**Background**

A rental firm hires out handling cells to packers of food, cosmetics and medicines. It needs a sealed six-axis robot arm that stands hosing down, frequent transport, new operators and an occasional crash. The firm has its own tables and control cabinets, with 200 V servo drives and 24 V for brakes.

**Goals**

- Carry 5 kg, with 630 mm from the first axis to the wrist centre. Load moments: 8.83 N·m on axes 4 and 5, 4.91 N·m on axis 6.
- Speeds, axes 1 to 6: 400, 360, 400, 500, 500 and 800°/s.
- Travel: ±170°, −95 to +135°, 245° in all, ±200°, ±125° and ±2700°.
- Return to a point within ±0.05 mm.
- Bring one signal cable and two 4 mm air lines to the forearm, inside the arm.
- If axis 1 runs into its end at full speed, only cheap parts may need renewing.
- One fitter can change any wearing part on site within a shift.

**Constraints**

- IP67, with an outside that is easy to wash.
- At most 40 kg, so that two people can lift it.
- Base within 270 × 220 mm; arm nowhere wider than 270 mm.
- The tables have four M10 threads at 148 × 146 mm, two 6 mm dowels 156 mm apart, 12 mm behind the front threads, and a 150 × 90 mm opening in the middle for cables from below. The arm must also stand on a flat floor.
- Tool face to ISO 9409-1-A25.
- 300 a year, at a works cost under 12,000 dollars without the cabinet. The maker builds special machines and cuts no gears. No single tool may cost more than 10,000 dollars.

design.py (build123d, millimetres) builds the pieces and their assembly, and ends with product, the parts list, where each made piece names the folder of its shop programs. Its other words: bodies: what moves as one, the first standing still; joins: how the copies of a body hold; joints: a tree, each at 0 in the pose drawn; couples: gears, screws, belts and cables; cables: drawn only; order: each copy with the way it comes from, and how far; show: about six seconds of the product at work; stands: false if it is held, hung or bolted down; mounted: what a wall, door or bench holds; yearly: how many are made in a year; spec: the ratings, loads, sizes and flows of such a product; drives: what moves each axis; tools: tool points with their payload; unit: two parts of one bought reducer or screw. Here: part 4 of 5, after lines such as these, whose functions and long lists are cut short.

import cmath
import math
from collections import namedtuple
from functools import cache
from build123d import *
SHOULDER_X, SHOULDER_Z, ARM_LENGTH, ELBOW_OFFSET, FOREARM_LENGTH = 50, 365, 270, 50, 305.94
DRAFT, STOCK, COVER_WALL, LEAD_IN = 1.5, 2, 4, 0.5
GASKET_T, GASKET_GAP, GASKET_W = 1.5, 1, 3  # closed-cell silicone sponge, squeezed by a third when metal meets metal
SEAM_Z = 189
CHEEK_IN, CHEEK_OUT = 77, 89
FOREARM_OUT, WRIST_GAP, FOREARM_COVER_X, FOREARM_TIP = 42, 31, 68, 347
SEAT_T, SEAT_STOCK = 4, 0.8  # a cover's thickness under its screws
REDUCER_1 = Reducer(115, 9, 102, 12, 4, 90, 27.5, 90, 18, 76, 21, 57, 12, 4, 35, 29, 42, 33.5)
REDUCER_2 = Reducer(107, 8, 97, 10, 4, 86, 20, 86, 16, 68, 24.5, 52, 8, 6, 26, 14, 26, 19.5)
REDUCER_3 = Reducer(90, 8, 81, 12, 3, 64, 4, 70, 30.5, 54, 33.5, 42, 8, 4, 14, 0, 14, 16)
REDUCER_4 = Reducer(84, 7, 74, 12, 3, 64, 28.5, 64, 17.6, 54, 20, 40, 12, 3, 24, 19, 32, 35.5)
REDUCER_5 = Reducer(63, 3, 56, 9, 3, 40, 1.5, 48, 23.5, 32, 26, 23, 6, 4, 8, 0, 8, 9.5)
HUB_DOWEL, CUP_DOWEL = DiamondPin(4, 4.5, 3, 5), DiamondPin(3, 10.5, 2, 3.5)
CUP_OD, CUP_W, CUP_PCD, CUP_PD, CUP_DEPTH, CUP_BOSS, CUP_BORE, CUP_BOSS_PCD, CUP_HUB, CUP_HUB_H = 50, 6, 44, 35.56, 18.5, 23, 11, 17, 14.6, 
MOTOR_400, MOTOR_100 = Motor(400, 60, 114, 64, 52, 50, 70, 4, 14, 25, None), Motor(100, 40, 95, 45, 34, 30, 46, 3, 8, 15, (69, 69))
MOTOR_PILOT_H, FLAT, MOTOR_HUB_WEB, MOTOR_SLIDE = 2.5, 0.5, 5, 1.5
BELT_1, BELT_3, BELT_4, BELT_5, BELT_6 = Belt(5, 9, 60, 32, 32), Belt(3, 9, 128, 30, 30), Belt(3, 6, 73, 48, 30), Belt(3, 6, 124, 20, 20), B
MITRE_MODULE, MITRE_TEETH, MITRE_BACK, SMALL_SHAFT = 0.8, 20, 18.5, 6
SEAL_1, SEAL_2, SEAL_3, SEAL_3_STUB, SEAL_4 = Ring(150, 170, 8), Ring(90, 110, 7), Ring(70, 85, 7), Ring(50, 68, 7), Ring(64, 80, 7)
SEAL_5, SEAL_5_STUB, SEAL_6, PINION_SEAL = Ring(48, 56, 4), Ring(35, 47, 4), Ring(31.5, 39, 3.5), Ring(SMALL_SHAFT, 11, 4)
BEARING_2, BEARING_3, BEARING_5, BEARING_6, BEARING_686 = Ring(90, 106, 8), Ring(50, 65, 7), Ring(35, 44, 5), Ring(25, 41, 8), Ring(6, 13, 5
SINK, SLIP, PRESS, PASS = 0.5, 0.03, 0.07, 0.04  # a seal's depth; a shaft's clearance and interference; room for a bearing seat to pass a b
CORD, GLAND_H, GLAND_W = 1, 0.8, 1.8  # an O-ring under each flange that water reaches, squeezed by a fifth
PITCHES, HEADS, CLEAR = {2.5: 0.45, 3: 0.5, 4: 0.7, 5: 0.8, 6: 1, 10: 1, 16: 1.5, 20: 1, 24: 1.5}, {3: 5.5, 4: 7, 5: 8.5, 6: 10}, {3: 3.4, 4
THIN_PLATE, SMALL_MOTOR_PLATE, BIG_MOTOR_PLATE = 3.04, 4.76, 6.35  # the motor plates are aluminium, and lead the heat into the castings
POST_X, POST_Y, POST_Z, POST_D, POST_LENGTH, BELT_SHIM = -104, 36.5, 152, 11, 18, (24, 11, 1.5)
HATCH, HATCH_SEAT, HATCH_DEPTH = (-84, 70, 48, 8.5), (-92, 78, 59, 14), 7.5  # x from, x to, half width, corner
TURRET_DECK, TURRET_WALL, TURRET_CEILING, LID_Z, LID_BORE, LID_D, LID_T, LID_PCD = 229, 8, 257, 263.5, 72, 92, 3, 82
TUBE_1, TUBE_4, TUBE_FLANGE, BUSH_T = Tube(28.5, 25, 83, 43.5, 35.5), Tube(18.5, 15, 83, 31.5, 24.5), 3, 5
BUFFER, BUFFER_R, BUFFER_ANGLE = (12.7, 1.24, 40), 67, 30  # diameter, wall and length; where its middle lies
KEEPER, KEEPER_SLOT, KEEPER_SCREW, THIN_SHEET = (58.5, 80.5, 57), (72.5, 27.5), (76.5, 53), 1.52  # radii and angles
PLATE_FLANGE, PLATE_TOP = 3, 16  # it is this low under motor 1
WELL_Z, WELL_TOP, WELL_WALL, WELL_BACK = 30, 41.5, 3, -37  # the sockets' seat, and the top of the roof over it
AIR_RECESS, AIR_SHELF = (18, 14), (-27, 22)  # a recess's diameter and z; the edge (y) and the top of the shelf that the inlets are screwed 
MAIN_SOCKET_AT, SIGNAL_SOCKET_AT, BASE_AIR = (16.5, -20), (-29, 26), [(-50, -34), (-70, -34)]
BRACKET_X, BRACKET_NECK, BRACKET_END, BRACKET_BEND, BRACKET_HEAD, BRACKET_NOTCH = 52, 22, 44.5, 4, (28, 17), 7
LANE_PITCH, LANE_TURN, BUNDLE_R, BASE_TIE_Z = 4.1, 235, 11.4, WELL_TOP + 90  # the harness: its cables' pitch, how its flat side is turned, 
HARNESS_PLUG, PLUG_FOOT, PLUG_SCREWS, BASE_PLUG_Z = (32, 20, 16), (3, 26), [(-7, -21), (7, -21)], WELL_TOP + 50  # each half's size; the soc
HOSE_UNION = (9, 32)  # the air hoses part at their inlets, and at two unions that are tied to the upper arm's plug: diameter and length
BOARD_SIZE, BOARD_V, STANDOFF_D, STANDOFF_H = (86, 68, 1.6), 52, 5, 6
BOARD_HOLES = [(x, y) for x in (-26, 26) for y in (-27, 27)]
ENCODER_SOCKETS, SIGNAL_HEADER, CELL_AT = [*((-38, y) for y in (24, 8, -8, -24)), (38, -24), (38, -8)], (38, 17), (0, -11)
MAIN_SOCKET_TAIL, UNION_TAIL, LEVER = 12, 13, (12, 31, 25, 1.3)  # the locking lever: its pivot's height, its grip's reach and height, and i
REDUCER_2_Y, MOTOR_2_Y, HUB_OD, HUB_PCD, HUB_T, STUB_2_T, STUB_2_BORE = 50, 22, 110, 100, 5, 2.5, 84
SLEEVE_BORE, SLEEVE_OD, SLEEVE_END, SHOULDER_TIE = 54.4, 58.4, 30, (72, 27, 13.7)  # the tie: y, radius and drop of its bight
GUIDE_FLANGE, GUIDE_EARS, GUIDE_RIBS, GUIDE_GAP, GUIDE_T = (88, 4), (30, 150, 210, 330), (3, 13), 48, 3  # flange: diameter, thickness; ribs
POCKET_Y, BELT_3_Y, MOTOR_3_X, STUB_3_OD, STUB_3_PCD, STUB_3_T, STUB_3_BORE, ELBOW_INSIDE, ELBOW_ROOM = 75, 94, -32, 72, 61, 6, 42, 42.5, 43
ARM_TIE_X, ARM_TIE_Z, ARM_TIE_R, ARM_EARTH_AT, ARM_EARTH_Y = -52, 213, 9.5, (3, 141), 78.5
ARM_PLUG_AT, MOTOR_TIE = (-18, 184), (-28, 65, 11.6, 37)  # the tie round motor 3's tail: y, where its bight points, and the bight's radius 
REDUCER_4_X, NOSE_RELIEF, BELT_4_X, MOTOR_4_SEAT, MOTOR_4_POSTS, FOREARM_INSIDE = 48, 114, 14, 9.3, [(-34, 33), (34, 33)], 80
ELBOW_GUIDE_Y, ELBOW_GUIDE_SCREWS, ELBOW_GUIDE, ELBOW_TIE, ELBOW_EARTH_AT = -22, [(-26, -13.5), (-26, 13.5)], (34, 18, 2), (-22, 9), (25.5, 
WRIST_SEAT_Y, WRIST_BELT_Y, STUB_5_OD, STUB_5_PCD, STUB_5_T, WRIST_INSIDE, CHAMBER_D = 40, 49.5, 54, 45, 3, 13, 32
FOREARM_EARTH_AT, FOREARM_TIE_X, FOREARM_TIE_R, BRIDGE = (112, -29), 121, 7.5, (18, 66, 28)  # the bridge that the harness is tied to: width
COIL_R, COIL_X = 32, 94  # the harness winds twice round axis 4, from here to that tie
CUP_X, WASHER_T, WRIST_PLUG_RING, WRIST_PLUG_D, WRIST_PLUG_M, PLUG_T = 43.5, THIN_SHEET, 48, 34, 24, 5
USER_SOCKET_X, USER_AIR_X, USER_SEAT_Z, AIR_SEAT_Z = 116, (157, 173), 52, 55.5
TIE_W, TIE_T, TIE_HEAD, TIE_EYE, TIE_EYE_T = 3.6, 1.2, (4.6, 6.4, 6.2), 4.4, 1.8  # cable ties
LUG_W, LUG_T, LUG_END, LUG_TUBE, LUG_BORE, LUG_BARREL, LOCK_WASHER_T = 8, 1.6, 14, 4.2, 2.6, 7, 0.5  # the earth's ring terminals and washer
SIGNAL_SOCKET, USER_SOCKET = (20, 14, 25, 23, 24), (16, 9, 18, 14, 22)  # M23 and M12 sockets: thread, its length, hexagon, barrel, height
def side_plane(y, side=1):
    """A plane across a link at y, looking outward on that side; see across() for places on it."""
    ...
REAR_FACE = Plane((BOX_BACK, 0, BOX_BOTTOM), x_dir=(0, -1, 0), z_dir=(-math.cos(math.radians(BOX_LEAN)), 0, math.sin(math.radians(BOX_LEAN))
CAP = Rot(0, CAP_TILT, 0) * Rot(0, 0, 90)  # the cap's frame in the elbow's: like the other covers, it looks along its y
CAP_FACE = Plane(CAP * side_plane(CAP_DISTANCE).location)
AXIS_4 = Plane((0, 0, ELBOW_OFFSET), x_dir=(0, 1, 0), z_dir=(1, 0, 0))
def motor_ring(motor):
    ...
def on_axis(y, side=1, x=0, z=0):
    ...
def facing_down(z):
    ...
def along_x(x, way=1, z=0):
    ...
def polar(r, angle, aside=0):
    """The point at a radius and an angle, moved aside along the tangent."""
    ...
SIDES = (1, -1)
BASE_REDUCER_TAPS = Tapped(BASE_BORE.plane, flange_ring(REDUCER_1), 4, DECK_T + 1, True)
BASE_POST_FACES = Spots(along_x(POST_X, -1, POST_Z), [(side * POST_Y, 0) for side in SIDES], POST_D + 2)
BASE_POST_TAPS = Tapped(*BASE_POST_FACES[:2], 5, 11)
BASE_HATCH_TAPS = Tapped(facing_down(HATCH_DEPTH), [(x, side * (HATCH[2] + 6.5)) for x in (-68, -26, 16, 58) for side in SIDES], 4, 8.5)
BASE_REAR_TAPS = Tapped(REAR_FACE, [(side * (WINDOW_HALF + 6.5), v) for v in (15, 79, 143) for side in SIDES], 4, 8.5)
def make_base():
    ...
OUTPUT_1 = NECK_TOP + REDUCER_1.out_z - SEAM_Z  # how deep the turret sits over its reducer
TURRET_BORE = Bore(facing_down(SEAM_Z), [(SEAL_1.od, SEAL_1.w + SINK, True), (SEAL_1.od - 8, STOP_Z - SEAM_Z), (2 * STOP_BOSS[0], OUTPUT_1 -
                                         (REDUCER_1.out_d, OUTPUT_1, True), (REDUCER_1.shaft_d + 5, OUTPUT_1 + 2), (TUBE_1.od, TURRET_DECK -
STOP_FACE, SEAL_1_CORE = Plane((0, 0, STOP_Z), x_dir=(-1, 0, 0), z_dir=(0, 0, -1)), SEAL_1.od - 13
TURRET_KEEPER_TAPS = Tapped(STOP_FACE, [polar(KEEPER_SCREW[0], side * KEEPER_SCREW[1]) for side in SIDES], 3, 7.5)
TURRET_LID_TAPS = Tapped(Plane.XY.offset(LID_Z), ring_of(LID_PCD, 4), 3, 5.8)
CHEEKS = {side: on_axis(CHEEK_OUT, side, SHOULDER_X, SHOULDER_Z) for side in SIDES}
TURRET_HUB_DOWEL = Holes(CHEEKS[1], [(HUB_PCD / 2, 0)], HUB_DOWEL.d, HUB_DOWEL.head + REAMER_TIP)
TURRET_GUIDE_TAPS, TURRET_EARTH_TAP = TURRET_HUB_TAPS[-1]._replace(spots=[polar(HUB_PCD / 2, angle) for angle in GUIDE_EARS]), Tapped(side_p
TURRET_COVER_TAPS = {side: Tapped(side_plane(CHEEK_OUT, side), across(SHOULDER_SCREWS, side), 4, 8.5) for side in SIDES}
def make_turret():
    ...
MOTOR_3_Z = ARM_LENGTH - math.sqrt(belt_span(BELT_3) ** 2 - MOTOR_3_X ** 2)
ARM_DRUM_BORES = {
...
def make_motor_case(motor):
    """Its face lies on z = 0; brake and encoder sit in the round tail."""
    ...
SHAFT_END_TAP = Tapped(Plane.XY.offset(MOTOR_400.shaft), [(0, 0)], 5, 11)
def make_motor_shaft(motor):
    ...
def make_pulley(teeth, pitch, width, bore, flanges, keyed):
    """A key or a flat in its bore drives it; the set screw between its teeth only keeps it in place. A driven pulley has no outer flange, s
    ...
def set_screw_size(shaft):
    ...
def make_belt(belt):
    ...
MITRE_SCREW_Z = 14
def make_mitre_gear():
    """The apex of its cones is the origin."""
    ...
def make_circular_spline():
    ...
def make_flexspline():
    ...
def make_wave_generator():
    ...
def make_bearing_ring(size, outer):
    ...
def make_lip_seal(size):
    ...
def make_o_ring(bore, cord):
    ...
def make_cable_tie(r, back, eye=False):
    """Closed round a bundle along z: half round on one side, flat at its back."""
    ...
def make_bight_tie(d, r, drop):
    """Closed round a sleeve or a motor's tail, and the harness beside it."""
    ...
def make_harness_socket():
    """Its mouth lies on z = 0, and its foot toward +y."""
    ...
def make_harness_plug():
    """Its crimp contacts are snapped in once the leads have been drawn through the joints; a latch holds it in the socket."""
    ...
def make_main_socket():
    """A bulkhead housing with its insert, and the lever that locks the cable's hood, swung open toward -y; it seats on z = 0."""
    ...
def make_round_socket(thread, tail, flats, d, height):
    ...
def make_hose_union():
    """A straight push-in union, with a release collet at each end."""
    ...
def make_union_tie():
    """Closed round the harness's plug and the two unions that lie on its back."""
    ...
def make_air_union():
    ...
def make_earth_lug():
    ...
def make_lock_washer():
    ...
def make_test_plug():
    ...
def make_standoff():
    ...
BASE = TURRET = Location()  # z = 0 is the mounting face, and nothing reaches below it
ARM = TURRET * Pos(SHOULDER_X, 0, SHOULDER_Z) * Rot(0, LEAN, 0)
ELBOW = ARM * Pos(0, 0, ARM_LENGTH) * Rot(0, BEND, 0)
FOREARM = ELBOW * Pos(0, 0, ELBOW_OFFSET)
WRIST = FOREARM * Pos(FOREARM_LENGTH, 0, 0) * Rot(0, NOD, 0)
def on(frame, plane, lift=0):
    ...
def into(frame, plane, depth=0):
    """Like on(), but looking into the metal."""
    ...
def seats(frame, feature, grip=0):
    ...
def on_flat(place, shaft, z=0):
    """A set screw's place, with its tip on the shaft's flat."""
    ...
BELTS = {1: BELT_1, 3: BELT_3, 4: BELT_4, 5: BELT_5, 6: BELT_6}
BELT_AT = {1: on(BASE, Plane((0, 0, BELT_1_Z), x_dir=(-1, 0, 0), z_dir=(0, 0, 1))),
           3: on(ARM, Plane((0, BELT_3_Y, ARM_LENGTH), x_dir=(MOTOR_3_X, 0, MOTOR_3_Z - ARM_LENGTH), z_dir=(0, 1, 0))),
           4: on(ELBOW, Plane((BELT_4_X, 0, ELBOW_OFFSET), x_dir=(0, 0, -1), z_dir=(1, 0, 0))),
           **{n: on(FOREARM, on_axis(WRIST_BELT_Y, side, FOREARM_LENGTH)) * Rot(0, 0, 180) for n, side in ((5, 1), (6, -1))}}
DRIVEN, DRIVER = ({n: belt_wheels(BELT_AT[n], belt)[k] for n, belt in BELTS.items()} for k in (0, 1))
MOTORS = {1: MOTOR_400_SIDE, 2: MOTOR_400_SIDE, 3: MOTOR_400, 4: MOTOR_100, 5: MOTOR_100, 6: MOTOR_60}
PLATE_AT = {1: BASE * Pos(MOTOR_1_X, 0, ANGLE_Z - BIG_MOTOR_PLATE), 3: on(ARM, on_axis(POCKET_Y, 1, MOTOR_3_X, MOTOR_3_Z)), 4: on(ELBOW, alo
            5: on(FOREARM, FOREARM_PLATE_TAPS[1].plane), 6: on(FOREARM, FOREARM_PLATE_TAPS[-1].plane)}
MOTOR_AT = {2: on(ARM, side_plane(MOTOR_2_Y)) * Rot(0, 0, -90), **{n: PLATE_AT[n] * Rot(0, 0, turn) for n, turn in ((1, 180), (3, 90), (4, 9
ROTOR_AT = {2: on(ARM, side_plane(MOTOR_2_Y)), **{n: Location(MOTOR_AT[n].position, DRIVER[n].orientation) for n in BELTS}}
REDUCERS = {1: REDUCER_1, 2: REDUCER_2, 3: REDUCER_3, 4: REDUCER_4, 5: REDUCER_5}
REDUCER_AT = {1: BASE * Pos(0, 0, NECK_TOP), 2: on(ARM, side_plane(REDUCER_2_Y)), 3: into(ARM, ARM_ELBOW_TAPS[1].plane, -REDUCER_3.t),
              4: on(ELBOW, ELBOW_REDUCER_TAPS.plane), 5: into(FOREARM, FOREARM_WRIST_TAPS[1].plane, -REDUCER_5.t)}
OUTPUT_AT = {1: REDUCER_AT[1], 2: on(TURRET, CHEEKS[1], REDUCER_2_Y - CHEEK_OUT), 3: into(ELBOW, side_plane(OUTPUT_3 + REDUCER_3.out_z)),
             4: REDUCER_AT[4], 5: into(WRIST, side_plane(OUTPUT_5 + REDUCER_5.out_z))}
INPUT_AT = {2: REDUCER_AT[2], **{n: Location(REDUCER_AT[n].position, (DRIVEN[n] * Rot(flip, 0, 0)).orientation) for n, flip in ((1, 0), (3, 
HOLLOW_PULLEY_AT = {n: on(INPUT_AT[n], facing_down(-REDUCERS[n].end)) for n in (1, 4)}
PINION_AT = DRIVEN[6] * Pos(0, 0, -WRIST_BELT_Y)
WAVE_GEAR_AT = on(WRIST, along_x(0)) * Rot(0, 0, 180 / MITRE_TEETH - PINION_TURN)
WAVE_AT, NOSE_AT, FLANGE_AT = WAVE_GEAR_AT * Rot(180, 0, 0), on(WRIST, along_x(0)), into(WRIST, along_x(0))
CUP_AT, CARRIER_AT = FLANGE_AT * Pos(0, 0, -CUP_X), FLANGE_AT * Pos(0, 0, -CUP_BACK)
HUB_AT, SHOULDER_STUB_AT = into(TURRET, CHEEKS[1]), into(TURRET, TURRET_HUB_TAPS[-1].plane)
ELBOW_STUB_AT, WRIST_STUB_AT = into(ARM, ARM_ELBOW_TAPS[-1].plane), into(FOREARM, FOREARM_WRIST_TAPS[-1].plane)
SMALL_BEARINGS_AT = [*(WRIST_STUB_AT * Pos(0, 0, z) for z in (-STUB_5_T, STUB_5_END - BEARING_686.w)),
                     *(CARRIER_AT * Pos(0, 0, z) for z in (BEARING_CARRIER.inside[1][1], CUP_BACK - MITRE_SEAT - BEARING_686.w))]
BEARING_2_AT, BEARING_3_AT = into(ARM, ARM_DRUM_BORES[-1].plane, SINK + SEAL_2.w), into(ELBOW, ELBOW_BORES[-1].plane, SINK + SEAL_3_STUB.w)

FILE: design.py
BEARING_5_AT, BEARING_6_AT = into(WRIST, WRIST_BORES[-1].plane, SINK + SEAL_5_STUB.w), NOSE_AT * Pos(0, 0, BEARING_6_X)
LID_AT = into(TURRET, TURRET_LID_TAPS.plane)
ACCESS_PLUG_AT, WRIST_PLUG_AT = on(FOREARM, FOREARM_ACCESS.plane), into(WRIST, WRIST_PLUG_BORE.plane)
TUBE_1_AT, TUBE_4_AT = on(TURRET, facing_down(TURRET_DECK)), on(FOREARM, along_x(FOREARM_INSIDE, -1))
REAR_PLATE_AT = on(BASE, REAR_FACE)
BOARD_AT = REAR_PLATE_AT * Pos(0, BOARD_V, -STANDOFF_H) * Rot(0, 180, 0)
STOP_AT = on(TURRET, STOP_FACE)
BUFFERS_AT = [STOP_AT * Rot(0, 0, side * BUFFER_ANGLE) * Pos(BUFFER_R, 0, -BUFFER[0] / 2) * Rot(90, 0, 0) for side in SIDES]
BELT_SHIMS_AT = [place * Rot(0, 0, turn) for place, turn in zip(seats(BASE, BASE_POST_FACES), (0, 180))]

BRACKET_AT, BRIDGE_AT = BASE * Pos(BRACKET_X, 0, WELL_TOP), on(FOREARM, FOREARM_BRIDGE_TAPS.plane)
PLUG_STAND = PLUG_FOOT[0] + HARNESS_PLUG[1] / 2
PLUGS_AT = {"base": BASE * Pos(BRACKET_X, BUNDLE_R - PLUG_STAND, BASE_PLUG_Z), "upper arm": ARM * Pos(ARM_PLUG_AT[0], -POCKET_Y - PLUG_STAND, ARM_PLUG_AT[1])}
EARTH_LUGS_AT = {link: place * Rot(0, 0, turn) for link, (place,), turn in (
    ("base", seats(BASE, EARTH_TAP), 0), ("turret", seats(TURRET, TURRET_EARTH_TAP), 0), ("upper arm", seats(ARM, ARM_EARTH_TAP), 180),
    ("elbow", [PLATE_AT[4] * Pos(*ELBOW_EARTH_AT) * Rot(180, 0, 0)], -90), ("forearm", seats(FOREARM, FOREARM_EARTH_TAP), -90))}
SHOULDER_GUIDE_AT = on(TURRET, CHEEKS[-1])
ELBOW_TIE_AT = on(ELBOW, Plane((ELBOW_TIE[0], ELBOW_GUIDE_Y - ELBOW_TIE[1], MOTOR_4_Z), x_dir=(0, 0, -1), z_dir=(1, 0, 0)))
ARM_TIE_AT = ARM * Pos(ARM_TIE_X, -POCKET_Y - ARM_TIE_R - (TIE_T + TIE_HEAD[1]) / 2, ARM_TIE_Z)
UNION_TIE_AT = PLUGS_AT["upper arm"] * Pos(0, 0, HARNESS_PLUG[2] / 2)
UNIONS_AT = {side: UNION_TIE_AT * Pos(side * (HARNESS_PLUG[0] - HOSE_UNION[0]) / 2, -(HARNESS_PLUG[1] + HOSE_UNION[0]) / 2) for side in SIDES}
MOTOR_TIE_AT = on(ARM, on_axis(MOTOR_TIE[0], 1, MOTOR_3_X, MOTOR_3_Z)) * Rot(0, 0, MOTOR_TIE[1])
FOREARM_TIE_AT = FOREARM * Pos(FOREARM_TIE_X, FOREARM_TIE_R - FOREARM_OUT, 0) * Rot(0, 0, 180)
UNDER = Rot(180, 0, 0)


def gaskets(frame, cover):
    return [on(frame, side_plane(y)) for y in (cover.y, -cover.y - GASKET_T)]


def motor_screws(n):
    motor = MOTORS[n]
    return motor.m, 2 * motor.m + 4, [MOTOR_AT[n] * Pos(x, y, -motor.m - 2) * UNDER for x, y in motor_ring(motor)]


COVER_GRIP = GASKET_GAP + SEAT_T
SCREWS = {  # thread, length, seats
    "Reducer 1 screw": (4, 20, seats(BASE, BASE_REDUCER_TAPS, REDUCER_1.t)),
    "Reducer 2 screw": (4, 16, seats(ARM, ARM_REDUCER_2_TAPS, REDUCER_2.t)),
    "Reducer 3 screw": (3, 14, seats(ARM, ARM_ELBOW_TAPS[1], REDUCER_3.t)),
    "Reducer 4 screw": (3, 14, seats(ELBOW, ELBOW_REDUCER_TAPS, REDUCER_4.t)),
    "Reducer 5 screw": (3, 8, seats(FOREARM, FOREARM_WRIST_TAPS[1], REDUCER_5.t)),
    "Output 1 screw": (4, 16, seats(OUTPUT_AT[1], unit_output_taps(REDUCER_1), TURRET_DECK - SEAM_Z - OUTPUT_1)),
    "Output 2 screw": (6, 16, seats(HUB_AT, HUB_HOLES[1])),
    "Output 3 screw": (4, 14, seats(OUTPUT_AT[3], unit_output_taps(REDUCER_3), OUTPUT_3 - ELBOW_INSIDE)),
    "Output 4 screw": (3, 18, seats(OUTPUT_AT[4], unit_output_taps(REDUCER_4), FOREARM_INSIDE - OUTPUT_4)),
    "Output 5 screw": (4, 10, seats(OUTPUT_AT[5], unit_output_taps(REDUCER_5), OUTPUT_5 - WRIST_INSIDE)),
    "Output 6 screw": (3, 10, seats(FLANGE_AT, FLANGE_CUP_TAPS, WASHER_T + 3)),
    **{f"Motor {n} screw": motor_screws(n) for n in MOTORS},
    "Motor hub screw": (5, 14, seats(ROTOR_AT[2], SHAFT_END_TAP, MOTOR_HUB_WEB)),
    "Plate 1 screw": (5, 16, seats(BASE, BASE_POST_TAPS, BIG_MOTOR_PLATE + BELT_SHIM[2])),
    "Plate 3 screw": (4, 14, seats(ARM, ARM_PLATE_TAPS, BIG_MOTOR_PLATE)),
    "Plate 4 screw": (4, 12, seats(ELBOW, ELBOW_POST_TAPS, SMALL_MOTOR_PLATE)),
    "Plate 5 screw": (3, 10, seats(FOREARM, FOREARM_PLATE_TAPS[1], SMALL_MOTOR_PLATE)),
    "Plate 6 screw": (3, 10, seats(FOREARM, FOREARM_PLATE_TAPS[-1], SMALL_MOTOR_PLATE)),
    "Base pulley screw": (3, 16, seats(HOLLOW_PULLEY_AT[1], PULLEY_1_HOLES)),
    "Elbow pulley screw": (3, 8, seats(HOLLOW_PULLEY_AT[4], PULLEY_4_HOLES)),
    "Hub screw": (4, 12, seats(HUB_AT, HUB_HOLES[0])),
    "Shoulder stub screw": (3, 8, seats(SHOULDER_STUB_AT, SHOULDER_STUB_HOLES)),
    "Elbow stub screw": (3, 12, seats(ELBOW_STUB_AT, ELBOW_STUB_HOLES)),
    "Wrist stub screw": (3, 8, seats(WRIST_STUB_AT, WRIST_STUB_HOLES)),
    "Carrier screw": (3, 14, seats(NOSE_AT, NOSE_PLATE_TAPS, CUP_W + BEARING_CARRIER.outside[0][1])),
    "Nose screw": (4, 40, seats(NOSE_AT, NOSE_SCREW_SEATS)),
    "Lid screw": (3, 8, seats(LID_AT, LID_HOLES)),
    "Rear plate screw": (4, 10, seats(BASE, BASE_REAR_TAPS, THIN_PLATE)),
    "Connector plate screw": (4, 10, seats(BASE, BASE_HATCH_TAPS, PLATE_FLANGE)),
    "Socket screw": (4, 10, seats(BASE, SOCKET_TAPS, 4)),
    "Earth screw": (4, 8, [place * Pos(0, 0, LUG_T + LOCK_WASHER_T) for place in EARTH_LUGS_AT.values()]),
    "Keeper screw": (3, 8, seats(TURRET, TURRET_KEEPER_TAPS, THIN_SHEET)),
    "Base socket screw": (3, 6, seats(BRACKET_AT, BRACKET_PLUG_TAPS, PLUG_FOOT[0])),
    "Arm socket screw": (3, 8, seats(ARM, ARM_PLUG_TAPS, PLUG_FOOT[0])),
    "Bridge screw": (3, 8, seats(FOREARM, FOREARM_BRIDGE_TAPS, THIN_PLATE)),
    "Shoulder guide screw": (3, 12, seats(TURRET, TURRET_GUIDE_TAPS, STUB_2_T + GUIDE_FLANGE[1])),
    "Elbow guide screw": (3, 8, [PLATE_AT[4] * Pos(x, y, -GUIDE_T) * UNDER for x, y in ELBOW_GUIDE_SCREWS]),
    "Access plug screw": (3, 8, seats(ACCESS_PLUG_AT, ACCESS_PLUG_HOLES)),
    "Bracket screw": (4, 8, seats(BASE, BRACKET_TAPS, THIN_PLATE)),
    "Base tube screw": (3, 8, seats(TUBE_1_AT, TUBE_1_HOLES)),
    "Elbow tube screw": (3, 8, seats(TUBE_4_AT, TUBE_4_HOLES)),
    "Tie screw": (4, 6, seats(ARM, ARM_TIE_TAP, TIE_EYE_T)),
    "Board screw": (3, 5, [BOARD_AT * Pos(x, y, BOARD_SIZE[2]) for x, y in BOARD_HOLES]),
    "Left shoulder cover screw": (4, 12, seats(TURRET, TURRET_COVER_TAPS[1], COVER_GRIP)),
    "Right shoulder cover screw": (4, 12, seats(TURRET, TURRET_COVER_TAPS[-1], COVER_GRIP)),
    "Left arm cover screw": (4, 12, seats(ARM, ARM_COVER_TAPS[1], COVER_GRIP)),
    "Right arm cover screw": (4, 12, seats(ARM, ARM_COVER_TAPS[-1], COVER_GRIP)),
    "Left forearm cover screw": (3, 10, seats(FOREARM, FOREARM_COVER_TAPS[1], COVER_GRIP)),
    "Right forearm cover screw": (3, 10, seats(FOREARM, FOREARM_COVER_TAPS[-1], COVER_GRIP)),
    "Elbow cap screw": (3, 10, seats(ELBOW, ELBOW_CAP_TAPS, COVER_GRIP))}
BUTTON_SCREWS = ["Reducer 5 screw"]  # the forearm's cover is shallow there
PULLEYS = {  # belt, teeth, bore, place
    **{f"Motor {n} pulley": (belt, belt.driver, MOTORS[n].shaft_d, DRIVER[n]) for n, belt in BELTS.items()},
    **{f"Input {n} pulley": (BELTS[n], BELTS[n].driven, bore, DRIVEN[n]) for n, bore in ((3, REDUCER_3.shaft_d), (5, REDUCER_5.shaft_d), (6, MOTOR_100.shaft_d))}}
SET_SCREWS = {  # shaft, place
    **{name + " screw": (bore, on_flat(place, bore)) for name, (_, _, bore, place) in PULLEYS.items()},
    "Pinion screw": (SMALL_SHAFT, on_flat(PINION_AT, SMALL_SHAFT, MITRE_SCREW_Z)),
    "Wave gear screw": (SMALL_SHAFT, on_flat(WAVE_GEAR_AT, SMALL_SHAFT, MITRE_SCREW_Z)),
    "Wave generator screw": (SMALL_SHAFT, on_flat(WAVE_AT, SMALL_SHAFT, CUP_HUB_H / 2 - CUP_BACK)),
    "Wave generator lock screw": (SMALL_SHAFT, on_flat(WAVE_AT * Rot(0, 0, 90) * Pos(FLAT, 0), SMALL_SHAFT, CUP_HUB_H / 2 - CUP_BACK))}
O_RINGS = {  # bore, cord, place
    **{name: (d, CORD, place * Pos(0, 0, (GLAND_W + LEAD_IN) / 2)) for name, d, place in (
        ("Hub O-ring", SEAL_2.d, HUB_AT), ("Shoulder stub O-ring", BEARING_2.d, SHOULDER_STUB_AT), ("Reducer 3 O-ring", REDUCER_3.top_d, into(ARM, ARM_ELBOW_TAPS[1].plane)),
        ("Elbow stub O-ring", BEARING_3.d, ELBOW_STUB_AT), ("Reducer 4 O-ring", REDUCER_4.low_d, into(ELBOW, ELBOW_REDUCER_TAPS.plane)),
        ("Reducer 5 O-ring", REDUCER_5.top_d, into(FOREARM, FOREARM_WRIST_TAPS[1].plane)), ("Wrist stub O-ring", BEARING_5.d, WRIST_STUB_AT),
        ("Nose O-ring", BEARING_6.od, into(NOSE_AT, NOSE_BORES[0].plane)))},
    "Wrist plug O-ring": (PLUG_O_RING, CORD, into(WRIST, WRIST_PLUG_TAP.plane, GLAND_H / 2)),
    "Lid O-ring": (LID_GROOVE[0], LID_CORD, LID_AT * Pos(0, 0, sum(LID_GROOVE[1:]) / 2)),
    "Nose plate O-ring": (CUP_OD, CORD, into(WRIST, WRIST_FRONT_BORE.plane, GLAND_H / 2)),
    "Access plug O-ring": (FOREARM_HEAD_SEAT.d, CORD, into(FOREARM, FOREARM_ACCESS.plane, GLAND_H / 2))}


def o_ring(name):
    bore, cord, place = O_RINGS[name]
    return place * make_o_ring(bore, cord)


def screws(name):
    m, length, places = SCREWS[name]
    return [place * (make_button_screw if name in BUTTON_SCREWS else make_screw)(m, length) for place in places]


def set_screw(name):
    shaft, place = SET_SCREWS[name]
    return place * make_set_screw(*set_screw_size(shaft))


def pulley_kind(name):
    """How many flanges it has, and whether it has a keyway."""
    return 2 if name.startswith("Motor") else 1, name != "Input 6 pulley"


def pulley(name):
    belt, teeth, bore, place = PULLEYS[name]
    return place * make_pulley(teeth, belt.pitch, belt.width, bore, *pulley_kind(name))


# The harness is a flat bundle of loose, greased leads, tied on both sides of every length that flexes. For axis 1 it twists along a loop in the base; for axis 2 it wraps round
# the shoulder's guide and draws on a bight that lies above it; for axis 3 it hangs in a U under the right arm cover; for axis 4 it lies in a coil in the forearm.
# No lead twists by more than 360 degrees a metre. What is plugged in at the rear window has a service loop in a side of the base
LINKS = {"base": BASE, "turret": TURRET, "upper arm": ARM, "elbow": ELBOW, "forearm": FOREARM}
BEND_RATIO, LOOP_LIFT = 3.2, 16  # the service loops lie so far above their sockets, clear of the well's roof
BIG_POWER, POWER, ENCODER, USER, AIR, SIGNAL = (5, "orange plastic"), (4, "orange plastic"), (3.2, "green plastic"), (3.5, "black rubber"), (4, "blue plastic"), (6, "green plastic")
EARTH = (2.6, "#a8c020 plastic")
PLUG_LENGTH, ARM_RUN_Y, WRAP_Z, TAIL_RUN = HARNESS_PLUG[2], -POCKET_Y - PLUG_STAND, SHOULDER_Z - 34.8, polar(MOTOR_TIE[3], -MOTOR_TIE[1])
TAIL_X, TAIL_Z = MOTOR_3_X + TAIL_RUN[0], MOTOR_3_Z + TAIL_RUN[1]
COIL = [("forearm", COIL_X + (FOREARM_TIE_X - COIL_X) * max(k - 3, 0) / 12, *polar(-COIL_R, -45 * k - 22.5)) for k in range(2, 15)]
LOWER_RUNS = {  # the corners of the bundle's middle, from the base's plug to the upper arm's socket
    "loop": [("base", BRACKET_X, BUNDLE_R - PLUG_STAND, BASE_PLUG_Z + PLUG_LENGTH), ("base", BRACKET_X, 0, 163), ("base", 54, 48, 163), ("base", -50, 57, 159),
             ("base", -50, 58, 126), ("base", 36, 56, 104), ("base", 36, 38, 58), ("base", 0, 0, 70)],
    "turret": [("turret", 0, 0, 244), ("turret", 43.5, -30, 244), ("turret", 43.5, -62, 244), ("turret", 45, -80, 281), ("turret", 48, -95.8, 301)],
    "shoulder": [("turret", 48.5, -98.6, WRAP_Z + 0.2), ("turret", SHOULDER_X, -44, WRAP_Z), ("upper arm", -46, -42, -13), ("upper arm", -52, -40, 68), ("upper arm", -52, 36, 72),
                 ("upper arm", -10, 36, 78), ("upper arm", TAIL_X, -8, TAIL_Z)],
    "arm": [("upper arm", TAIL_X, -52, TAIL_Z), ("upper arm", ARM_PLUG_AT[0], ARM_RUN_Y, 136), ("upper arm", ARM_PLUG_AT[0], ARM_RUN_Y, ARM_PLUG_AT[1] - PLUG_LENGTH)]}
UPPER_RUNS = {  # and from the upper arm's plug to the forearm's tie
    "bow": [("upper arm", ARM_PLUG_AT[0], ARM_RUN_Y, ARM_PLUG_AT[1] + PLUG_LENGTH), ("upper arm", ARM_PLUG_AT[0], ARM_RUN_Y, 237), ("upper arm", ARM_TIE_X, ARM_RUN_Y, 237),
            ("upper arm", ARM_TIE_X, ARM_RUN_Y, 185), ("upper arm", -56, -96, 106), ("upper arm", -13, -96, 106), ("upper arm", 7, -96, 160), ("upper arm", 9, -94, 205), ("upper arm", 0, -96, ARM_LENGTH),
            ("elbow", -4, -32, 0), ("elbow", -48, -32, 0)],
    "elbow": [("elbow", -48, -32, 34)],
    "axis 4": [("elbow", -48, 0, ELBOW_OFFSET)],
    "coil": [("forearm", 96, 0, 0), ("forearm", 99, -27, 17), ("forearm", 95, -4, 34), *COIL, *(("forearm", FOREARM_TIE_X, FOREARM_TIE_R - FOREARM_OUT, z) for z in (-16, 0))]}
SECTIONS = [(LOWER_RUNS, "turret", BASE * Rot(0, 0, LANE_TURN)), (UPPER_RUNS, "coil", on(ELBOW, AXIS_4) * Rot(0, 0, 180))]  # places in the bundle are told on axes 1 and 4
LANES = {2: [(-2.12, 0), (1.5, 1)], 3: [(2.12, 0), (1.5, -1)], 4: [(-1.5, 1), (-1.5, -1)], 5: [(0.5, 1), (0.5, -1)], 6: [(-0.5, 1), (-0.5, -1)]}  # power and encoder: place across, and row


def corner(link, *xyz):
    return link, (LINKS[link] * Pos(*xyz)).position


def carried(spots, offset):
    """The corners of a cable that keeps its offset from the bundle's middle."""
    ways, corners = [(b - a).normalized() for (_, a), (_, b) in zip(spots, spots[1:])], []
    for (link, spot), arrive, leave in zip(spots, [ways[0], *ways], [*ways, ways[-1]]):
        mitre = offset - arrive * (offset.dot(arrive + leave) / arrive.dot(arrive + leave))
        corners.append((link, spot + mitre))
        offset = mitre - leave * mitre.dot(leave)
    return corners


def lane(place, first, last):
    """A cable's corners in some of the runs."""
    runs, told, frame = next(section for section in SECTIONS if first in section[0])
    names, spots = zip(*((name, corner(*c)) for name, run in runs.items() for c in run))
    offset, k = (frame * Pos(LANE_PITCH * place[0], LANE_PITCH * place[1] * math.sqrt(0.75))).position - frame.position, names.index(told)
    corners = [*carried(spots[k::-1], offset)[:0:-1], *carried(spots[k - 1:], offset)[1:]]
    return corners[names.index(first):names.index(last) + len(runs[last])]


def cable(kind, *corners):
    """Straight runs between the corners, with an arc in each."""
    d, finish = kind
    runs = [b - a for (_, a), (_, b) in zip(corners, corners[1:])]
    ways = [run.normalized() for run in runs]
    through = [(*corners[0], ways[0])]
    for (link, spot), arrive, leave in zip(corners[1:], ways, ways[1:]):
        reach = max(BEND_RATIO * d * math.tan(math.radians(arrive.get_angle(leave)) / 2), 2)
        through += [(link, spot - arrive * reach, arrive), (link, spot + leave * reach, leave)]
    through.append((*corners[-1], ways[-1]))
    return {"d": d, "finish": finish, "through": [[link, [round(v, 2) for v in spot], [round(v, 4) for v in heading]] for link, spot, heading in through]}


def via(link, *spots):
    return [corner(link, *spot) for spot in spots]


def rising(x, y, start, rise):
    return [corner("base", x, y, start + z) for z in (0, rise)]


def from_socket(column, row, rise=9):
    return rising(MAIN_SOCKET_AT[0] + 7 * column, MAIN_SOCKET_AT[1] + 7 * row, WELL_Z + MAIN_SOCKET_TAIL, rise)


def to_contact(link, x, y, run=9):
    """The last corners of a lead that ends in a harness socket."""
    return [(link, (PLUGS_AT[link] * Pos(x, y, -PLUG_LENGTH - z)).position) for z in (run, 0)]


def from_board(spot, *turn):
    """A lead from the encoder board, and its service loop: corners as x, distance from the middle, and rise."""
    start = (BASE.inverse() * BOARD_AT * Pos(*spot, BOARD_SIZE[2] + 6)).position
    return via("base", start, *((x, math.copysign(y, start.Y), start.Z + LOOP_LIFT + rise) for x, y, rise in turn))


def plug(n, k, link, *steps):
    """The last corners of a motor's cable, as steps away from the middle of its socket, along its link's axes."""
    middle = (LINKS[link].inverse() * MOTOR_AT[n] * Pos(*motor_plugs(MOTORS[n])[k])).position
    return [corner(link, *(middle + step)) for step in steps]


def encoder_start(n):
    """From the board once round a side of the base, and into the bundle above its plug."""
    loop = from_board(ENCODER_SOCKETS[n - 1], (2, 38, 0), (2, 77, 1), (-48, 77, 3), (-48, 39, 5), (0, 32, 11))
    (link, joined), *rest = lane(LANES[n][1], "loop", "turret")
    joined += (0, 0, 4 + 2 * n)
    return [*loop, (link, joined + ((-14, -16, 0) if n < 5 else (-20, -12, 0))), (link, joined), *rest]


def motor_cables(n, pin, contact, *ends):
    """Power and brake go by the base's plug, the encoder by the board; the leads of motors 4 to 6 go by the upper arm's plug too."""
    power, last = BIG_POWER if MOTORS[n].watts == MOTOR_400.watts else POWER, "shoulder" if n < 4 else "arm"
    lower = [[*start, *lane(place, "shoulder", last)] for start, place in zip((lane(LANES[n][0], "loop", "turret"), encoder_start(n)), LANES[n])]
    upper = [lane(place, "bow", "elbow" if n == 4 else "coil") for place in LANES[n]]
    cables = [cable(power, *from_socket(*pin), *to_contact("base", *contact))]
    for kind, low, high, end in zip((power, ENCODER), lower, upper, ends):
        cables += [cable(kind, *low, *end)] if n < 4 else [cable(kind, *low), cable(kind, *high, *end)]
    return cables


def past_tie(n, k, y):
    """A lead of motor 2 or 3 runs on through the tie on motor 3's tail."""
    link, spot = lane(LANES[n][k], "shoulder", "shoulder")[-1]
    return link, Vector(spot.X, y, spot.Z)


def out_of_tie(place, z):
    """Above the forearm's tie a lead leans away from the wall."""
    link, spot = lane(place, "coil", "coil")[-1]
    return link, spot + (FOREARM * Pos(0, z / 4, z)).position - FOREARM.position


def to_outlet(side, x, z, end):
    """The user's lead and the hoses lie in the middle row, and rise from a height to the fittings on the forearm."""
    return [*lane((side, 0), "bow", "coil"), out_of_tie((side, 0), z), *via("forearm", (x, 0, z), (x, 0, end))]

def hoses(side, inlet, rise, x, z):
    """From an inlet past the base's plug into the bundle, and on to a union; from there to an outlet."""
    (link, joined), *rest = lane((side, 0), "loop", "arm")
    union = [("upper arm", (UNIONS_AT[side] * Pos(0, 0, way * HOSE_UNION[1] / 2 + run)).position) for way, run in ((-1, -18), (-1, 0), (1, 0), (1, 29))]
    tail = AIR_RECESS[1] + UNION_TAIL
    beside = via("base", *((BRACKET_X + 8 + 3 * side, inlet[1], height) for height in (tail + rise, BASE_PLUG_Z + 8)))
    return [cable(AIR, *rising(*inlet, tail, rise), *beside, (link, joined + (0, 0, 14)), *rest[:-1], *union[:2]),
            cable(AIR, *union[2:], *to_outlet(side, x, z, AIR_SEAT_Z - UNION_TAIL)[2:])]


def to_lug(link, run, side, *by):
    """The last corners of an earth lead, in its lug's frame."""
    return [(link, (EARTH_LUGS_AT[link] * Pos(*spot)).position) for spot in (*by, (LUG_END + run, 1.3 * side, LUG_TUBE / 2), (LUG_END, 0.6 * side, LUG_TUBE / 2))]


CABLES = [
    cable(BIG_POWER, *from_socket(-3.5, -1, 96), *via("base", (-10, -62, 138), (-56, -56, 138)), *plug(1, 0, "base", (54, -37, 0), (0, -37, 0), (0, -4.5, 0))),
    cable(ENCODER, *from_board(ENCODER_SOCKETS[0], (2, 38, 0), (2, 77, 8), (-48, 77, 18)), *plug(1, 1, "base", (44, -37, 0), (0, -37, 0), (0, -4.5, 0))),
    cable(SIGNAL, *from_board(SIGNAL_HEADER, (2, 38, 0), (2, 77, 12), (-50, 77, 24)), *rising(*SIGNAL_SOCKET_AT, WELL_Z + SIGNAL_SOCKET[1], 48)[::-1]),
    *motor_cables(2, (1.5, 1), (-13, -6), *([past_tie(2, k, y), *plug(2, k, "upper arm", *steps, (0, 0, 4))] for k, y, steps in (
        (0, -50, ((3, -30, 26), (0, 0, 18))), (1, -42, ((-22, -37, 30), (0, 0, 30)))))),
    *motor_cables(3, (3.5, 1), (-1, -6), [past_tie(3, 0, -64), *plug(3, 0, "upper arm", (0, -22, 1), (0, -5.5, 1))], [past_tie(3, 1, -46), *plug(3, 1, "upper arm", (0, 0, -4))]),
    *motor_cables(4, (2.5, 1), (-7, -6), plug(4, 0, "elbow", (0, 0, 24), (0, 0, 4)), plug(4, 1, "elbow", (0, 0, 22), (0, 0, 4))),
    *motor_cables(5, (2, 2), (-11, 1), [out_of_tie(LANES[5][0], 18), *plug(5, 0, "forearm", (-4.5, 0, 1.5))], [out_of_tie(LANES[5][1], 32), *plug(5, 1, "forearm", (0, 0, 15.5), (0, 0, 4))]),
    *motor_cables(6, (3, 2), (-5, 1), *([out_of_tie(LANES[6][k], z), *plug(6, k, "forearm", (-40, -32, z - 16.5), (0, 0, z - 16.5), (0, 0, 4))] for k, z in ((0, 36), (1, 32)))),
    cable(USER, *from_socket(4, 2), *to_contact("base", 1, 1)),
    cable(USER, *lane((0, 0), "loop", "arm")),
    cable(USER, *to_outlet(0, USER_SOCKET_X, 27, USER_SEAT_Z - USER_SOCKET[1])),
    *(hose for ends in zip(SIDES, BASE_AIR, (20, 25), USER_AIR_X, (27.5, 23)) for hose in hoses(*ends)),
    cable(EARTH, *from_socket(-2, 1.5, 14), *to_lug("base", 16, -1)),
    cable(EARTH, *to_lug("base", 14, 1)[::-1], *to_contact("base", -14, 4, 20)),
    cable(EARTH, *lane((2.22, -1.07), "loop", "turret")[:-1], *to_lug("turret", 12, -1)),
    cable(EARTH, *to_lug("turret", 14, 1)[::-1], *lane((2.3, 1.15), "shoulder", "arm")[:-2], *to_lug("upper arm", 14, -1)),
    cable(EARTH, *to_lug("upper arm", 12, 1)[::-1], *to_contact("upper arm", -13, 5)),
    cable(EARTH, *lane(LANES[2][1], "bow", "elbow"), *to_lug("elbow", 14, -1)),
    cable(EARTH, *to_lug("elbow", 10, 1)[::-1], *lane((0, -1.73), "axis 4", "coil"), out_of_tie((0, -1.73), 18), *via("forearm", (126, 24, 12)), *to_lug("forearm", 10, 1))]


if __name__ == "__main__":
    shoulder_gasket, arm_gasket, forearm_gasket = make_shoulder_gasket(), make_arm_gasket(), make_forearm_gasket()
    assembly = Compound(children=[
        BASE * make_base(),  # Base-1
        BASE * make_running_ring(),  # Running ring-1
        REDUCER_AT[1] * make_reducer_housing(REDUCER_1),  # Reducer 1 housing-1
        OUTPUT_AT[1] * make_reducer_output(REDUCER_1),  # Reducer 1 output-1
        INPUT_AT[1] * make_reducer_input(REDUCER_1),  # Reducer 1 input-1
        *screws("Reducer 1 screw"),  # Reducer 1 screw
        *screws("Output 1 screw"),  # Output 1 screw
        HOLLOW_PULLEY_AT[1] * make_base_pulley(),  # Base pulley-1
        *screws("Base pulley screw"),  # Base pulley screw
        MOTOR_AT[1] * make_motor_case(MOTORS[1]),  # Motor 1-1
        ROTOR_AT[1] * make_motor_shaft(MOTORS[1]),  # Motor 1 shaft-1
        *screws("Motor 1 screw"),  # Motor 1 screw
        PLATE_AT[1] * make_base_motor_plate(),  # Base motor plate-1
        *[place * make_belt_shim() for place in BELT_SHIMS_AT],  # Belt shim
        *screws("Plate 1 screw"),  # Plate 1 screw
        pulley("Motor 1 pulley"),  # Motor 1 pulley-1
        set_screw("Motor 1 pulley screw"),  # Motor 1 pulley screw-1
        BELT_AT[1] * make_belt(BELT_1),  # Belt 1-1
        on(BASE, REAR_FACE, -GASKET_GAP) * make_rear_gasket(),  # Rear gasket-1
        REAR_PLATE_AT * make_rear_plate(),  # Rear plate-1
        *screws("Rear plate screw"),  # Rear plate screw
        *[BOARD_AT * Pos(x, y, -STANDOFF_H) * make_standoff() for x, y in BOARD_HOLES],  # Standoff
        BOARD_AT * make_encoder_board(),  # Encoder board-1
        *screws("Board screw"),  # Board screw
        BASE * Pos(0, 0, HATCH_DEPTH + GASKET_GAP - GASKET_T) * make_connector_gasket(),  # Connector gasket-1
        BASE * make_connector_plate(),  # Connector plate-1
        *screws("Connector plate screw"),  # Connector plate screw
        BASE * Pos(*MAIN_SOCKET_AT, WELL_Z) * UNDER * make_main_socket(),  # Main socket-1
        *screws("Socket screw"),  # Socket screw
        seats(BASE, SIGNAL_TAP)[0] * make_round_socket(*SIGNAL_SOCKET),  # Signal socket-1
        *[place * make_air_union() for place in seats(BASE, AIR_TAPS)],  # Air inlet
        *[place * make_earth_lug() for place in EARTH_LUGS_AT.values()],  # Earth lug
        *[place * Pos(0, 0, LUG_T) * make_lock_washer() for place in EARTH_LUGS_AT.values()],  # Lock washer
        *screws("Earth screw"),  # Earth screw
        BRACKET_AT * make_cable_bracket(),  # Cable bracket-1
        *screws("Bracket screw"),  # Bracket screw
        BASE * Pos(BRACKET_X, 0, BASE_TIE_Z) * make_cable_tie(BUNDLE_R, BUNDLE_R + THIN_PLATE),  # Base cable tie-1
        *[place * make_harness_socket() for place in PLUGS_AT.values()],  # Harness socket
        *[place * make_harness_plug() for place in PLUGS_AT.values()],  # Harness plug
        *[place * make_hose_union() for place in UNIONS_AT.values()],  # Hose union
        UNION_TIE_AT * make_union_tie(),  # Union cable tie-1
        *screws("Base socket screw"),  # Base socket screw
        *screws("Arm socket screw"),  # Arm socket screw
        TURRET * make_turret(),  # Turret-1
        STOP_AT * make_stop_slider(),  # Stop slider-1
        *[place * make_stop_buffer() for place in BUFFERS_AT],  # Stop buffer
        STOP_AT * make_stop_keeper(),  # Stop keeper-1
        *screws("Keeper screw"),  # Keeper screw
        into(TURRET, TURRET_BORE.plane, SINK) * make_lip_seal(SEAL_1),  # Seal 1-1
        TUBE_1_AT * make_base_cable_tube(),  # Base cable tube-1
        *screws("Base tube screw"),  # Base tube screw
        TURRET * Pos(0, 0, TURRET_DECK + TUBE_FLANGE - BUSH_T - EDGE) * Rot(0, 0, LANE_TURN) * make_cable_bush(),  # Cable bush-1
        LID_AT * make_turret_lid(),  # Turret lid-1
        o_ring("Lid O-ring"),  # Lid O-ring-1
        *screws("Lid screw"),  # Lid screw
        HUB_AT * make_shoulder_hub(),  # Shoulder hub-1
        o_ring("Hub O-ring"),  # Hub O-ring-1
        *screws("Hub screw"),  # Hub screw
        seats(TURRET, TURRET_HUB_DOWEL)[0] * UNDER * make_diamond_pin(HUB_DOWEL),  # Hub dowel-1
        seats(HUB_AT, HUB_DOWEL_HOLES[1], SHOULDER_HUB.inside[0][1] - HUB_WEB)[0] * UNDER * make_diamond_pin(HUB_DOWEL),  # Hub dowel-2
        SHOULDER_STUB_AT * make_shoulder_stub(),  # Shoulder stub-1
        o_ring("Shoulder stub O-ring"),  # Shoulder stub O-ring-1
        *screws("Shoulder stub screw"),  # Shoulder stub screw
        SHOULDER_GUIDE_AT * make_shoulder_cable_guide(),  # Shoulder cable guide-1
        *screws("Shoulder guide screw"),  # Shoulder guide screw
        SHOULDER_GUIDE_AT * Pos(0, 0, SHOULDER_TIE[0] - CHEEK_OUT) * Rot(0, 0, -90) * make_bight_tie(SLEEVE_OD, *SHOULDER_TIE[1:]),  # Shoulder cable tie-1
        TURRET * make_left_shoulder_cover(),  # Left shoulder cover-1
        TURRET * make_right_shoulder_cover(),  # Right shoulder cover-1
        *[place * shoulder_gasket for place in gaskets(TURRET, SHOULDER_COVER)],  # Shoulder gasket
        *screws("Left shoulder cover screw"),  # Left shoulder cover screw
        *screws("Right shoulder cover screw"),  # Right shoulder cover screw
        ARM * make_upper_arm(),  # Upper arm-1
        REDUCER_AT[2] * make_reducer_housing(REDUCER_2),  # Reducer 2 housing-1
        OUTPUT_AT[2] * make_reducer_output(REDUCER_2),  # Reducer 2 output-1
        INPUT_AT[2] * make_reducer_input(REDUCER_2),  # Reducer 2 input-1
        *screws("Reducer 2 screw"),  # Reducer 2 screw
        *screws("Output 2 screw"),  # Output 2 screw
        MOTOR_AT[2] * make_motor_case(MOTORS[2]),  # Motor 2-1
        ROTOR_AT[2] * make_motor_shaft(MOTORS[2]),  # Motor 2 shaft-1
        *screws("Motor 2 screw"),  # Motor 2 screw
        *screws("Motor hub screw"),  # Motor hub screw
        BEARING_2_AT * make_bearing_ring(BEARING_2, True),  # Bearing 2 outer ring-1
        BEARING_2_AT * make_bearing_ring(BEARING_2, False),  # Bearing 2 inner ring-1
        *[into(ARM, ARM_DRUM_BORES[side].plane, SINK) * make_lip_seal(SEAL_2) for side in SIDES],  # Seal 2
        REDUCER_AT[3] * make_reducer_housing(REDUCER_3),  # Reducer 3 housing-1
        OUTPUT_AT[3] * make_reducer_output(REDUCER_3),  # Reducer 3 output-1
        INPUT_AT[3] * make_reducer_input(REDUCER_3),  # Reducer 3 input-1
        o_ring("Reducer 3 O-ring"),  # Reducer 3 O-ring-1
        *screws("Reducer 3 screw"),  # Reducer 3 screw
        *screws("Output 3 screw"),  # Output 3 screw
        pulley("Input 3 pulley"),  # Input 3 pulley-1
        set_screw("Input 3 pulley screw"),  # Input 3 pulley screw-1
        MOTOR_AT[3] * make_motor_case(MOTORS[3]),  # Motor 3-1
        ROTOR_AT[3] * make_motor_shaft(MOTORS[3]),  # Motor 3 shaft-1
        *screws("Motor 3 screw"),  # Motor 3 screw
        PLATE_AT[3] * make_arm_motor_plate(),  # Arm motor plate-1
        *screws("Plate 3 screw"),  # Plate 3 screw
        pulley("Motor 3 pulley"),  # Motor 3 pulley-1
        set_screw("Motor 3 pulley screw"),  # Motor 3 pulley screw-1
        BELT_AT[3] * make_belt(BELT_3),  # Belt 3-1
        MOTOR_TIE_AT * make_bight_tie(MOTOR_400.tail_d - 1, *MOTOR_TIE[2:]),  # Motor cable tie-1
        ELBOW_STUB_AT * make_elbow_stub(),  # Elbow stub-1
        o_ring("Elbow stub O-ring"),  # Elbow stub O-ring-1
        *screws("Elbow stub screw"),  # Elbow stub screw
        ARM_TIE_AT * make_cable_tie(ARM_TIE_R, ARM_TIE_R, eye=True),  # Arm cable tie-1
        *screws("Tie screw"),  # Tie screw
        ARM * make_left_arm_cover(),  # Left arm cover-1
        ARM * make_right_arm_cover(),  # Right arm cover-1
        *[place * arm_gasket for place in gaskets(ARM, ARM_COVER)],  # Arm gasket
        *screws("Left arm cover screw"),  # Left arm cover screw
        *screws("Right arm cover screw"),  # Right arm cover screw
        ELBOW * make_elbow_housing(),  # Elbow housing-1
        BEARING_3_AT * make_bearing_ring(BEARING_3, True),  # Bearing 3 outer ring-1
        BEARING_3_AT * make_bearing_ring(BEARING_3, False),  # Bearing 3 inner ring-1
        into(ELBOW, ELBOW_BORES[1].plane, SINK) * make_lip_seal(SEAL_3),  # Seal 3-1
        into(ELBOW, ELBOW_BORES[-1].plane, SINK) * make_lip_seal(SEAL_3_STUB),  # Stub seal 3-1
        on(ELBOW, TEST_PORT) * make_test_plug(),  # Test plug-1
        REDUCER_AT[4] * make_reducer_housing(REDUCER_4),  # Reducer 4 housing-1
        OUTPUT_AT[4] * make_reducer_output(REDUCER_4),  # Reducer 4 output-1
        INPUT_AT[4] * make_reducer_input(REDUCER_4),  # Reducer 4 input-1
        o_ring("Reducer 4 O-ring"),  # Reducer 4 O-ring-1
        *screws("Reducer 4 screw"),  # Reducer 4 screw
        *screws("Output 4 screw"),  # Output 4 screw
        HOLLOW_PULLEY_AT[4] * make_elbow_pulley(),  # Elbow pulley-1
        *screws("Elbow pulley screw"),  # Elbow pulley screw
        MOTOR_AT[4] * make_motor_case(MOTORS[4]),  # Motor 4-1
        ROTOR_AT[4] * make_motor_shaft(MOTORS[4]),  # Motor 4 shaft-1
        *screws("Motor 4 screw"),  # Motor 4 screw
        PLATE_AT[4] * make_elbow_motor_plate(),  # Elbow motor plate-1
        *screws("Plate 4 screw"),  # Plate 4 screw
        pulley("Motor 4 pulley"),  # Motor 4 pulley-1
        set_screw("Motor 4 pulley screw"),  # Motor 4 pulley screw-1
        BELT_AT[4] * make_belt(BELT_4),  # Belt 4-1
        PLATE_AT[4] * make_elbow_cable_guide(),  # Elbow cable guide-1
        *screws("Elbow guide screw"),  # Elbow guide screw
        ELBOW_TIE_AT * make_cable_tie(ELBOW_TIE[1], ELBOW_TIE[1]),  # Elbow cable tie-1
        on(ELBOW, CAP_FACE) * make_cap_gasket(),  # Cap gasket-1
        ELBOW * CAP * make_elbow_cap(),  # Elbow cap-1
        *screws("Elbow cap screw"),  # Elbow cap screw
        FOREARM * make_forearm(),  # Forearm-1
        into(FOREARM, FOREARM_BORE.plane, FOREARM_BORE.steps[1][1] - SEAL_4.w) * make_lip_seal(SEAL_4),  # Seal 4-1
        TUBE_4_AT * make_elbow_cable_tube(),  # Elbow cable tube-1
        *screws("Elbow tube screw"),  # Elbow tube screw
        BRIDGE_AT * make_cable_bridge(),  # Cable bridge-1
        *screws("Bridge screw"),  # Bridge screw
        FOREARM_TIE_AT * make_cable_tie(FOREARM_TIE_R, FOREARM_TIE_R + THIN_PLATE),  # Forearm cable tie-1
        ACCESS_PLUG_AT * make_access_plug(),  # Access plug-1
        o_ring("Access plug O-ring"),  # Access plug O-ring-1
        *screws("Access plug screw"),  # Access plug screw
        seats(FOREARM, FOREARM_USER_TAPS[0])[0] * make_round_socket(*USER_SOCKET),  # User socket-1
        *[place * make_air_union() for place in seats(FOREARM, FOREARM_USER_TAPS[1])],  # Air outlet
        REDUCER_AT[5] * make_reducer_housing(REDUCER_5),  # Reducer 5 housing-1
        OUTPUT_AT[5] * make_reducer_output(REDUCER_5),  # Reducer 5 output-1
        INPUT_AT[5] * make_reducer_input(REDUCER_5),  # Reducer 5 input-1
        o_ring("Reducer 5 O-ring"),  # Reducer 5 O-ring-1
        *screws("Reducer 5 screw"),  # Reducer 5 screw
        *screws("Output 5 screw"),  # Output 5 screw
        pulley("Input 5 pulley"),  # Input 5 pulley-1
        set_screw("Input 5 pulley screw"),  # Input 5 pulley screw-1
        MOTOR_AT[5] * make_motor_case(MOTORS[5]),  # Motor 5-1
        ROTOR_AT[5] * make_motor_shaft(MOTORS[5]),  # Motor 5 shaft-1
        *screws("Motor 5 screw"),  # Motor 5 screw
        PLATE_AT[5] * make_wrist_motor_plate(),  # Wrist motor plate-1
        *screws("Plate 5 screw"),  # Plate 5 screw
        pulley("Motor 5 pulley"),  # Motor 5 pulley-1
        set_screw("Motor 5 pulley screw"),  # Motor 5 pulley screw-1
        BELT_AT[5] * make_belt(BELT_5),  # Belt 5-1
        MOTOR_AT[6] * make_motor_case(MOTORS[6]),  # Motor 6-1
        ROTOR_AT[6] * make_motor_shaft(MOTORS[6]),  # Motor 6 shaft-1
        *screws("Motor 6 screw"),  # Motor 6 screw
        PLATE_AT[6] * make_wrist_motor_plate(),  # Wrist motor plate-2
        *screws("Plate 6 screw"),  # Plate 6 screw
        pulley("Motor 6 pulley"),  # Motor 6 pulley-1
        set_screw("Motor 6 pulley screw"),  # Motor 6 pulley screw-1
        BELT_AT[6] * make_belt(BELT_6),  # Belt 6-1
        WRIST_STUB_AT * make_wrist_stub(),  # Wrist stub-1
        o_ring("Wrist stub O-ring"),  # Wrist stub O-ring-1
        *screws("Wrist stub screw"),  # Wrist stub screw

        WRIST_STUB_AT * Pos(0, 0, WRIST_STUB.inside[1][1] - PINION_SEAL.w) * make_lip_seal(PINION_SEAL),  # Pinion seal-1
        PINION_AT * UNDER * make_pinion_shaft(),  # Pinion shaft-1
        pulley("Input 6 pulley"),  # Input 6 pulley-1
        set_screw("Input 6 pulley screw"),  # Input 6 pulley screw-1
        *[place * make_mitre_gear() for place in (PINION_AT, WAVE_GEAR_AT)],  # Mitre gear
        *[place * Pos(0, 0, MITRE_BACK) * make_mitre_shim() for place in (PINION_AT, WAVE_GEAR_AT)],  # Mitre shim
        set_screw("Pinion screw"),  # Pinion screw-1
        set_screw("Wave gear screw"),  # Wave gear screw-1
        *[place * make_bearing_ring(BEARING_686, True) for place in SMALL_BEARINGS_AT],  # Small bearing outer ring
        *[place * make_bearing_ring(BEARING_686, False) for place in SMALL_BEARINGS_AT],  # Small bearing inner ring
        FOREARM * make_left_forearm_cover(),  # Left forearm cover-1
        FOREARM * make_right_forearm_cover(),  # Right forearm cover-1
        *[place * forearm_gasket for place in gaskets(FOREARM, FOREARM_COVER)],  # Forearm gasket
        *screws("Left forearm cover screw"),  # Left forearm cover screw
        *screws("Right forearm cover screw"),  # Right forearm cover screw
        WRIST * make_wrist_block(),  # Wrist block-1
        BEARING_5_AT * make_bearing_ring(BEARING_5, True),  # Bearing 5 outer ring-1
        BEARING_5_AT * make_bearing_ring(BEARING_5, False),  # Bearing 5 inner ring-1
        into(WRIST, WRIST_BORES[1].plane, SINK) * make_lip_seal(SEAL_5),  # Seal 5-1
        into(WRIST, WRIST_BORES[-1].plane, SINK) * make_lip_seal(SEAL_5_STUB),  # Stub seal 5-1
        WRIST_PLUG_AT * make_wrist_plug(),  # Wrist plug-1
        o_ring("Wrist plug O-ring"),  # Wrist plug O-ring-1
        CARRIER_AT * make_bearing_carrier(),  # Bearing carrier-1
        *screws("Carrier screw"),  # Carrier screw
        seats(NOSE_AT, NOSE_PLATE_DOWEL_HOLES, CUP_W)[0] * UNDER * Rot(0, 0, 90) * make_diamond_pin(CUP_DOWEL),  # Spline dowel-1
        WAVE_AT * make_wave_shaft(),  # Wave shaft-1
        WAVE_AT * Pos(0, 0, -CUP_X) * make_wave_generator(),  # Wave generator-1
        set_screw("Wave generator screw"),  # Wave generator screw-1
        set_screw("Wave generator lock screw"),  # Wave generator lock screw-1
        CUP_AT * make_circular_spline(),  # Circular spline-1
        CUP_AT * make_flexspline(),  # Flexspline-1
        *screws("Output 6 screw"),  # Output 6 screw
        NOSE_AT * make_nose_plate(),  # Nose plate-1
        o_ring("Nose plate O-ring"),  # Nose plate O-ring-1
        NOSE_AT * make_nose(),  # Nose-1
        o_ring("Nose O-ring"),  # Nose O-ring-1
        *screws("Nose screw"),  # Nose screw
        BEARING_6_AT * make_bearing_ring(BEARING_6, True),  # Bearing 6 outer ring-1
        BEARING_6_AT * make_bearing_ring(BEARING_6, False),  # Bearing 6 inner ring-1
        into(NOSE_AT, NOSE_BORES[1].plane, NOSE_BORES[1].steps[0][1] - SEAL_6.w) * make_lip_seal(SEAL_6),  # Seal 6-1
        FLANGE_AT * Pos(0, 0, -BEARING_6_X) * make_bearing_washer(),  # Bearing washer-1
        FLANGE_AT * make_tool_flange(),  # Tool flange-1
        NOSE_AT * make_flange_collar(),  # Flange collar-1
    ])


def each(*names):
    """The copies that these names stand for."""
    return [copy for name in names for copy in ([name] if name[0] == "@" or name[-2] == "-" else [f"{name}-{k + 1}" for k in range(len(SCREWS[name][2]) if name in SCREWS else COUNTS.get(name, 1))])]


def point(frame, *xyz):
    return [round(v, 3) for v in (frame * Pos(*xyz)).position]


def way(frame, *xyz):
    return [round(v, 6) for v in (frame * Pos(*xyz)).position - frame.position]


def made(material, finish, *names):
    return {name: {"folder": name.lower().replace(" ", "_"), "material": material, "finish": finish} for name in names}


def bought(name, material, finish, grams, threads=()):
    return {"bought": name, "material": material, "finish": finish, "grams": grams, **({"threads": list(threads)} if threads else {})}


def thread(m, start, end, male=False):
    return {"male": male, "d": m, "pitch": PITCHES[m], "from": list(start), "to": list(end)}


def tapped_holes(taps):
    return [thread(taps.m, point(place, 0, 0, 0), point(place, 0, 0, -taps.depth)) for place in seats(Location(), taps)]


def reducer_pieces(n, kind, size, housing, output, shaft):
    unit, name = REDUCERS[n], f"strain wave reducer {size}-{RATIOS[n]}, {kind}"
    return {f"Reducer {n} housing": bought(name, "steel", "steel", housing),
            f"Reducer {n} output": bought(name, "steel", "steel", output, tapped_holes(unit_output_taps(unit))),
            f"Reducer {n} input": bought(name, "steel", "steel", shaft, tapped_holes(unit_input_taps(unit)) if n in HOLLOW_PULLEY_AT else ())}


def motor_pieces(n):
    motor = MOTORS[n]
    case, shaft = {400: (1425, 78), 100: (560, 21), 60: (480, 21)}[motor.watts]
    name = f"AC servo motor {motor.watts} W 200 V, 7000 rpm at most, with keyed shaft, thermal protector, 24 V brake and absolute encoder"
    return {f"Motor {n}": bought(name, "aluminium", "black paint", case),
            f"Motor {n} shaft": bought(name, "steel", "steel", shaft, tapped_holes(SHAFT_END_TAP) if motor.shaft_d == MOTOR_400.shaft_d else ())}
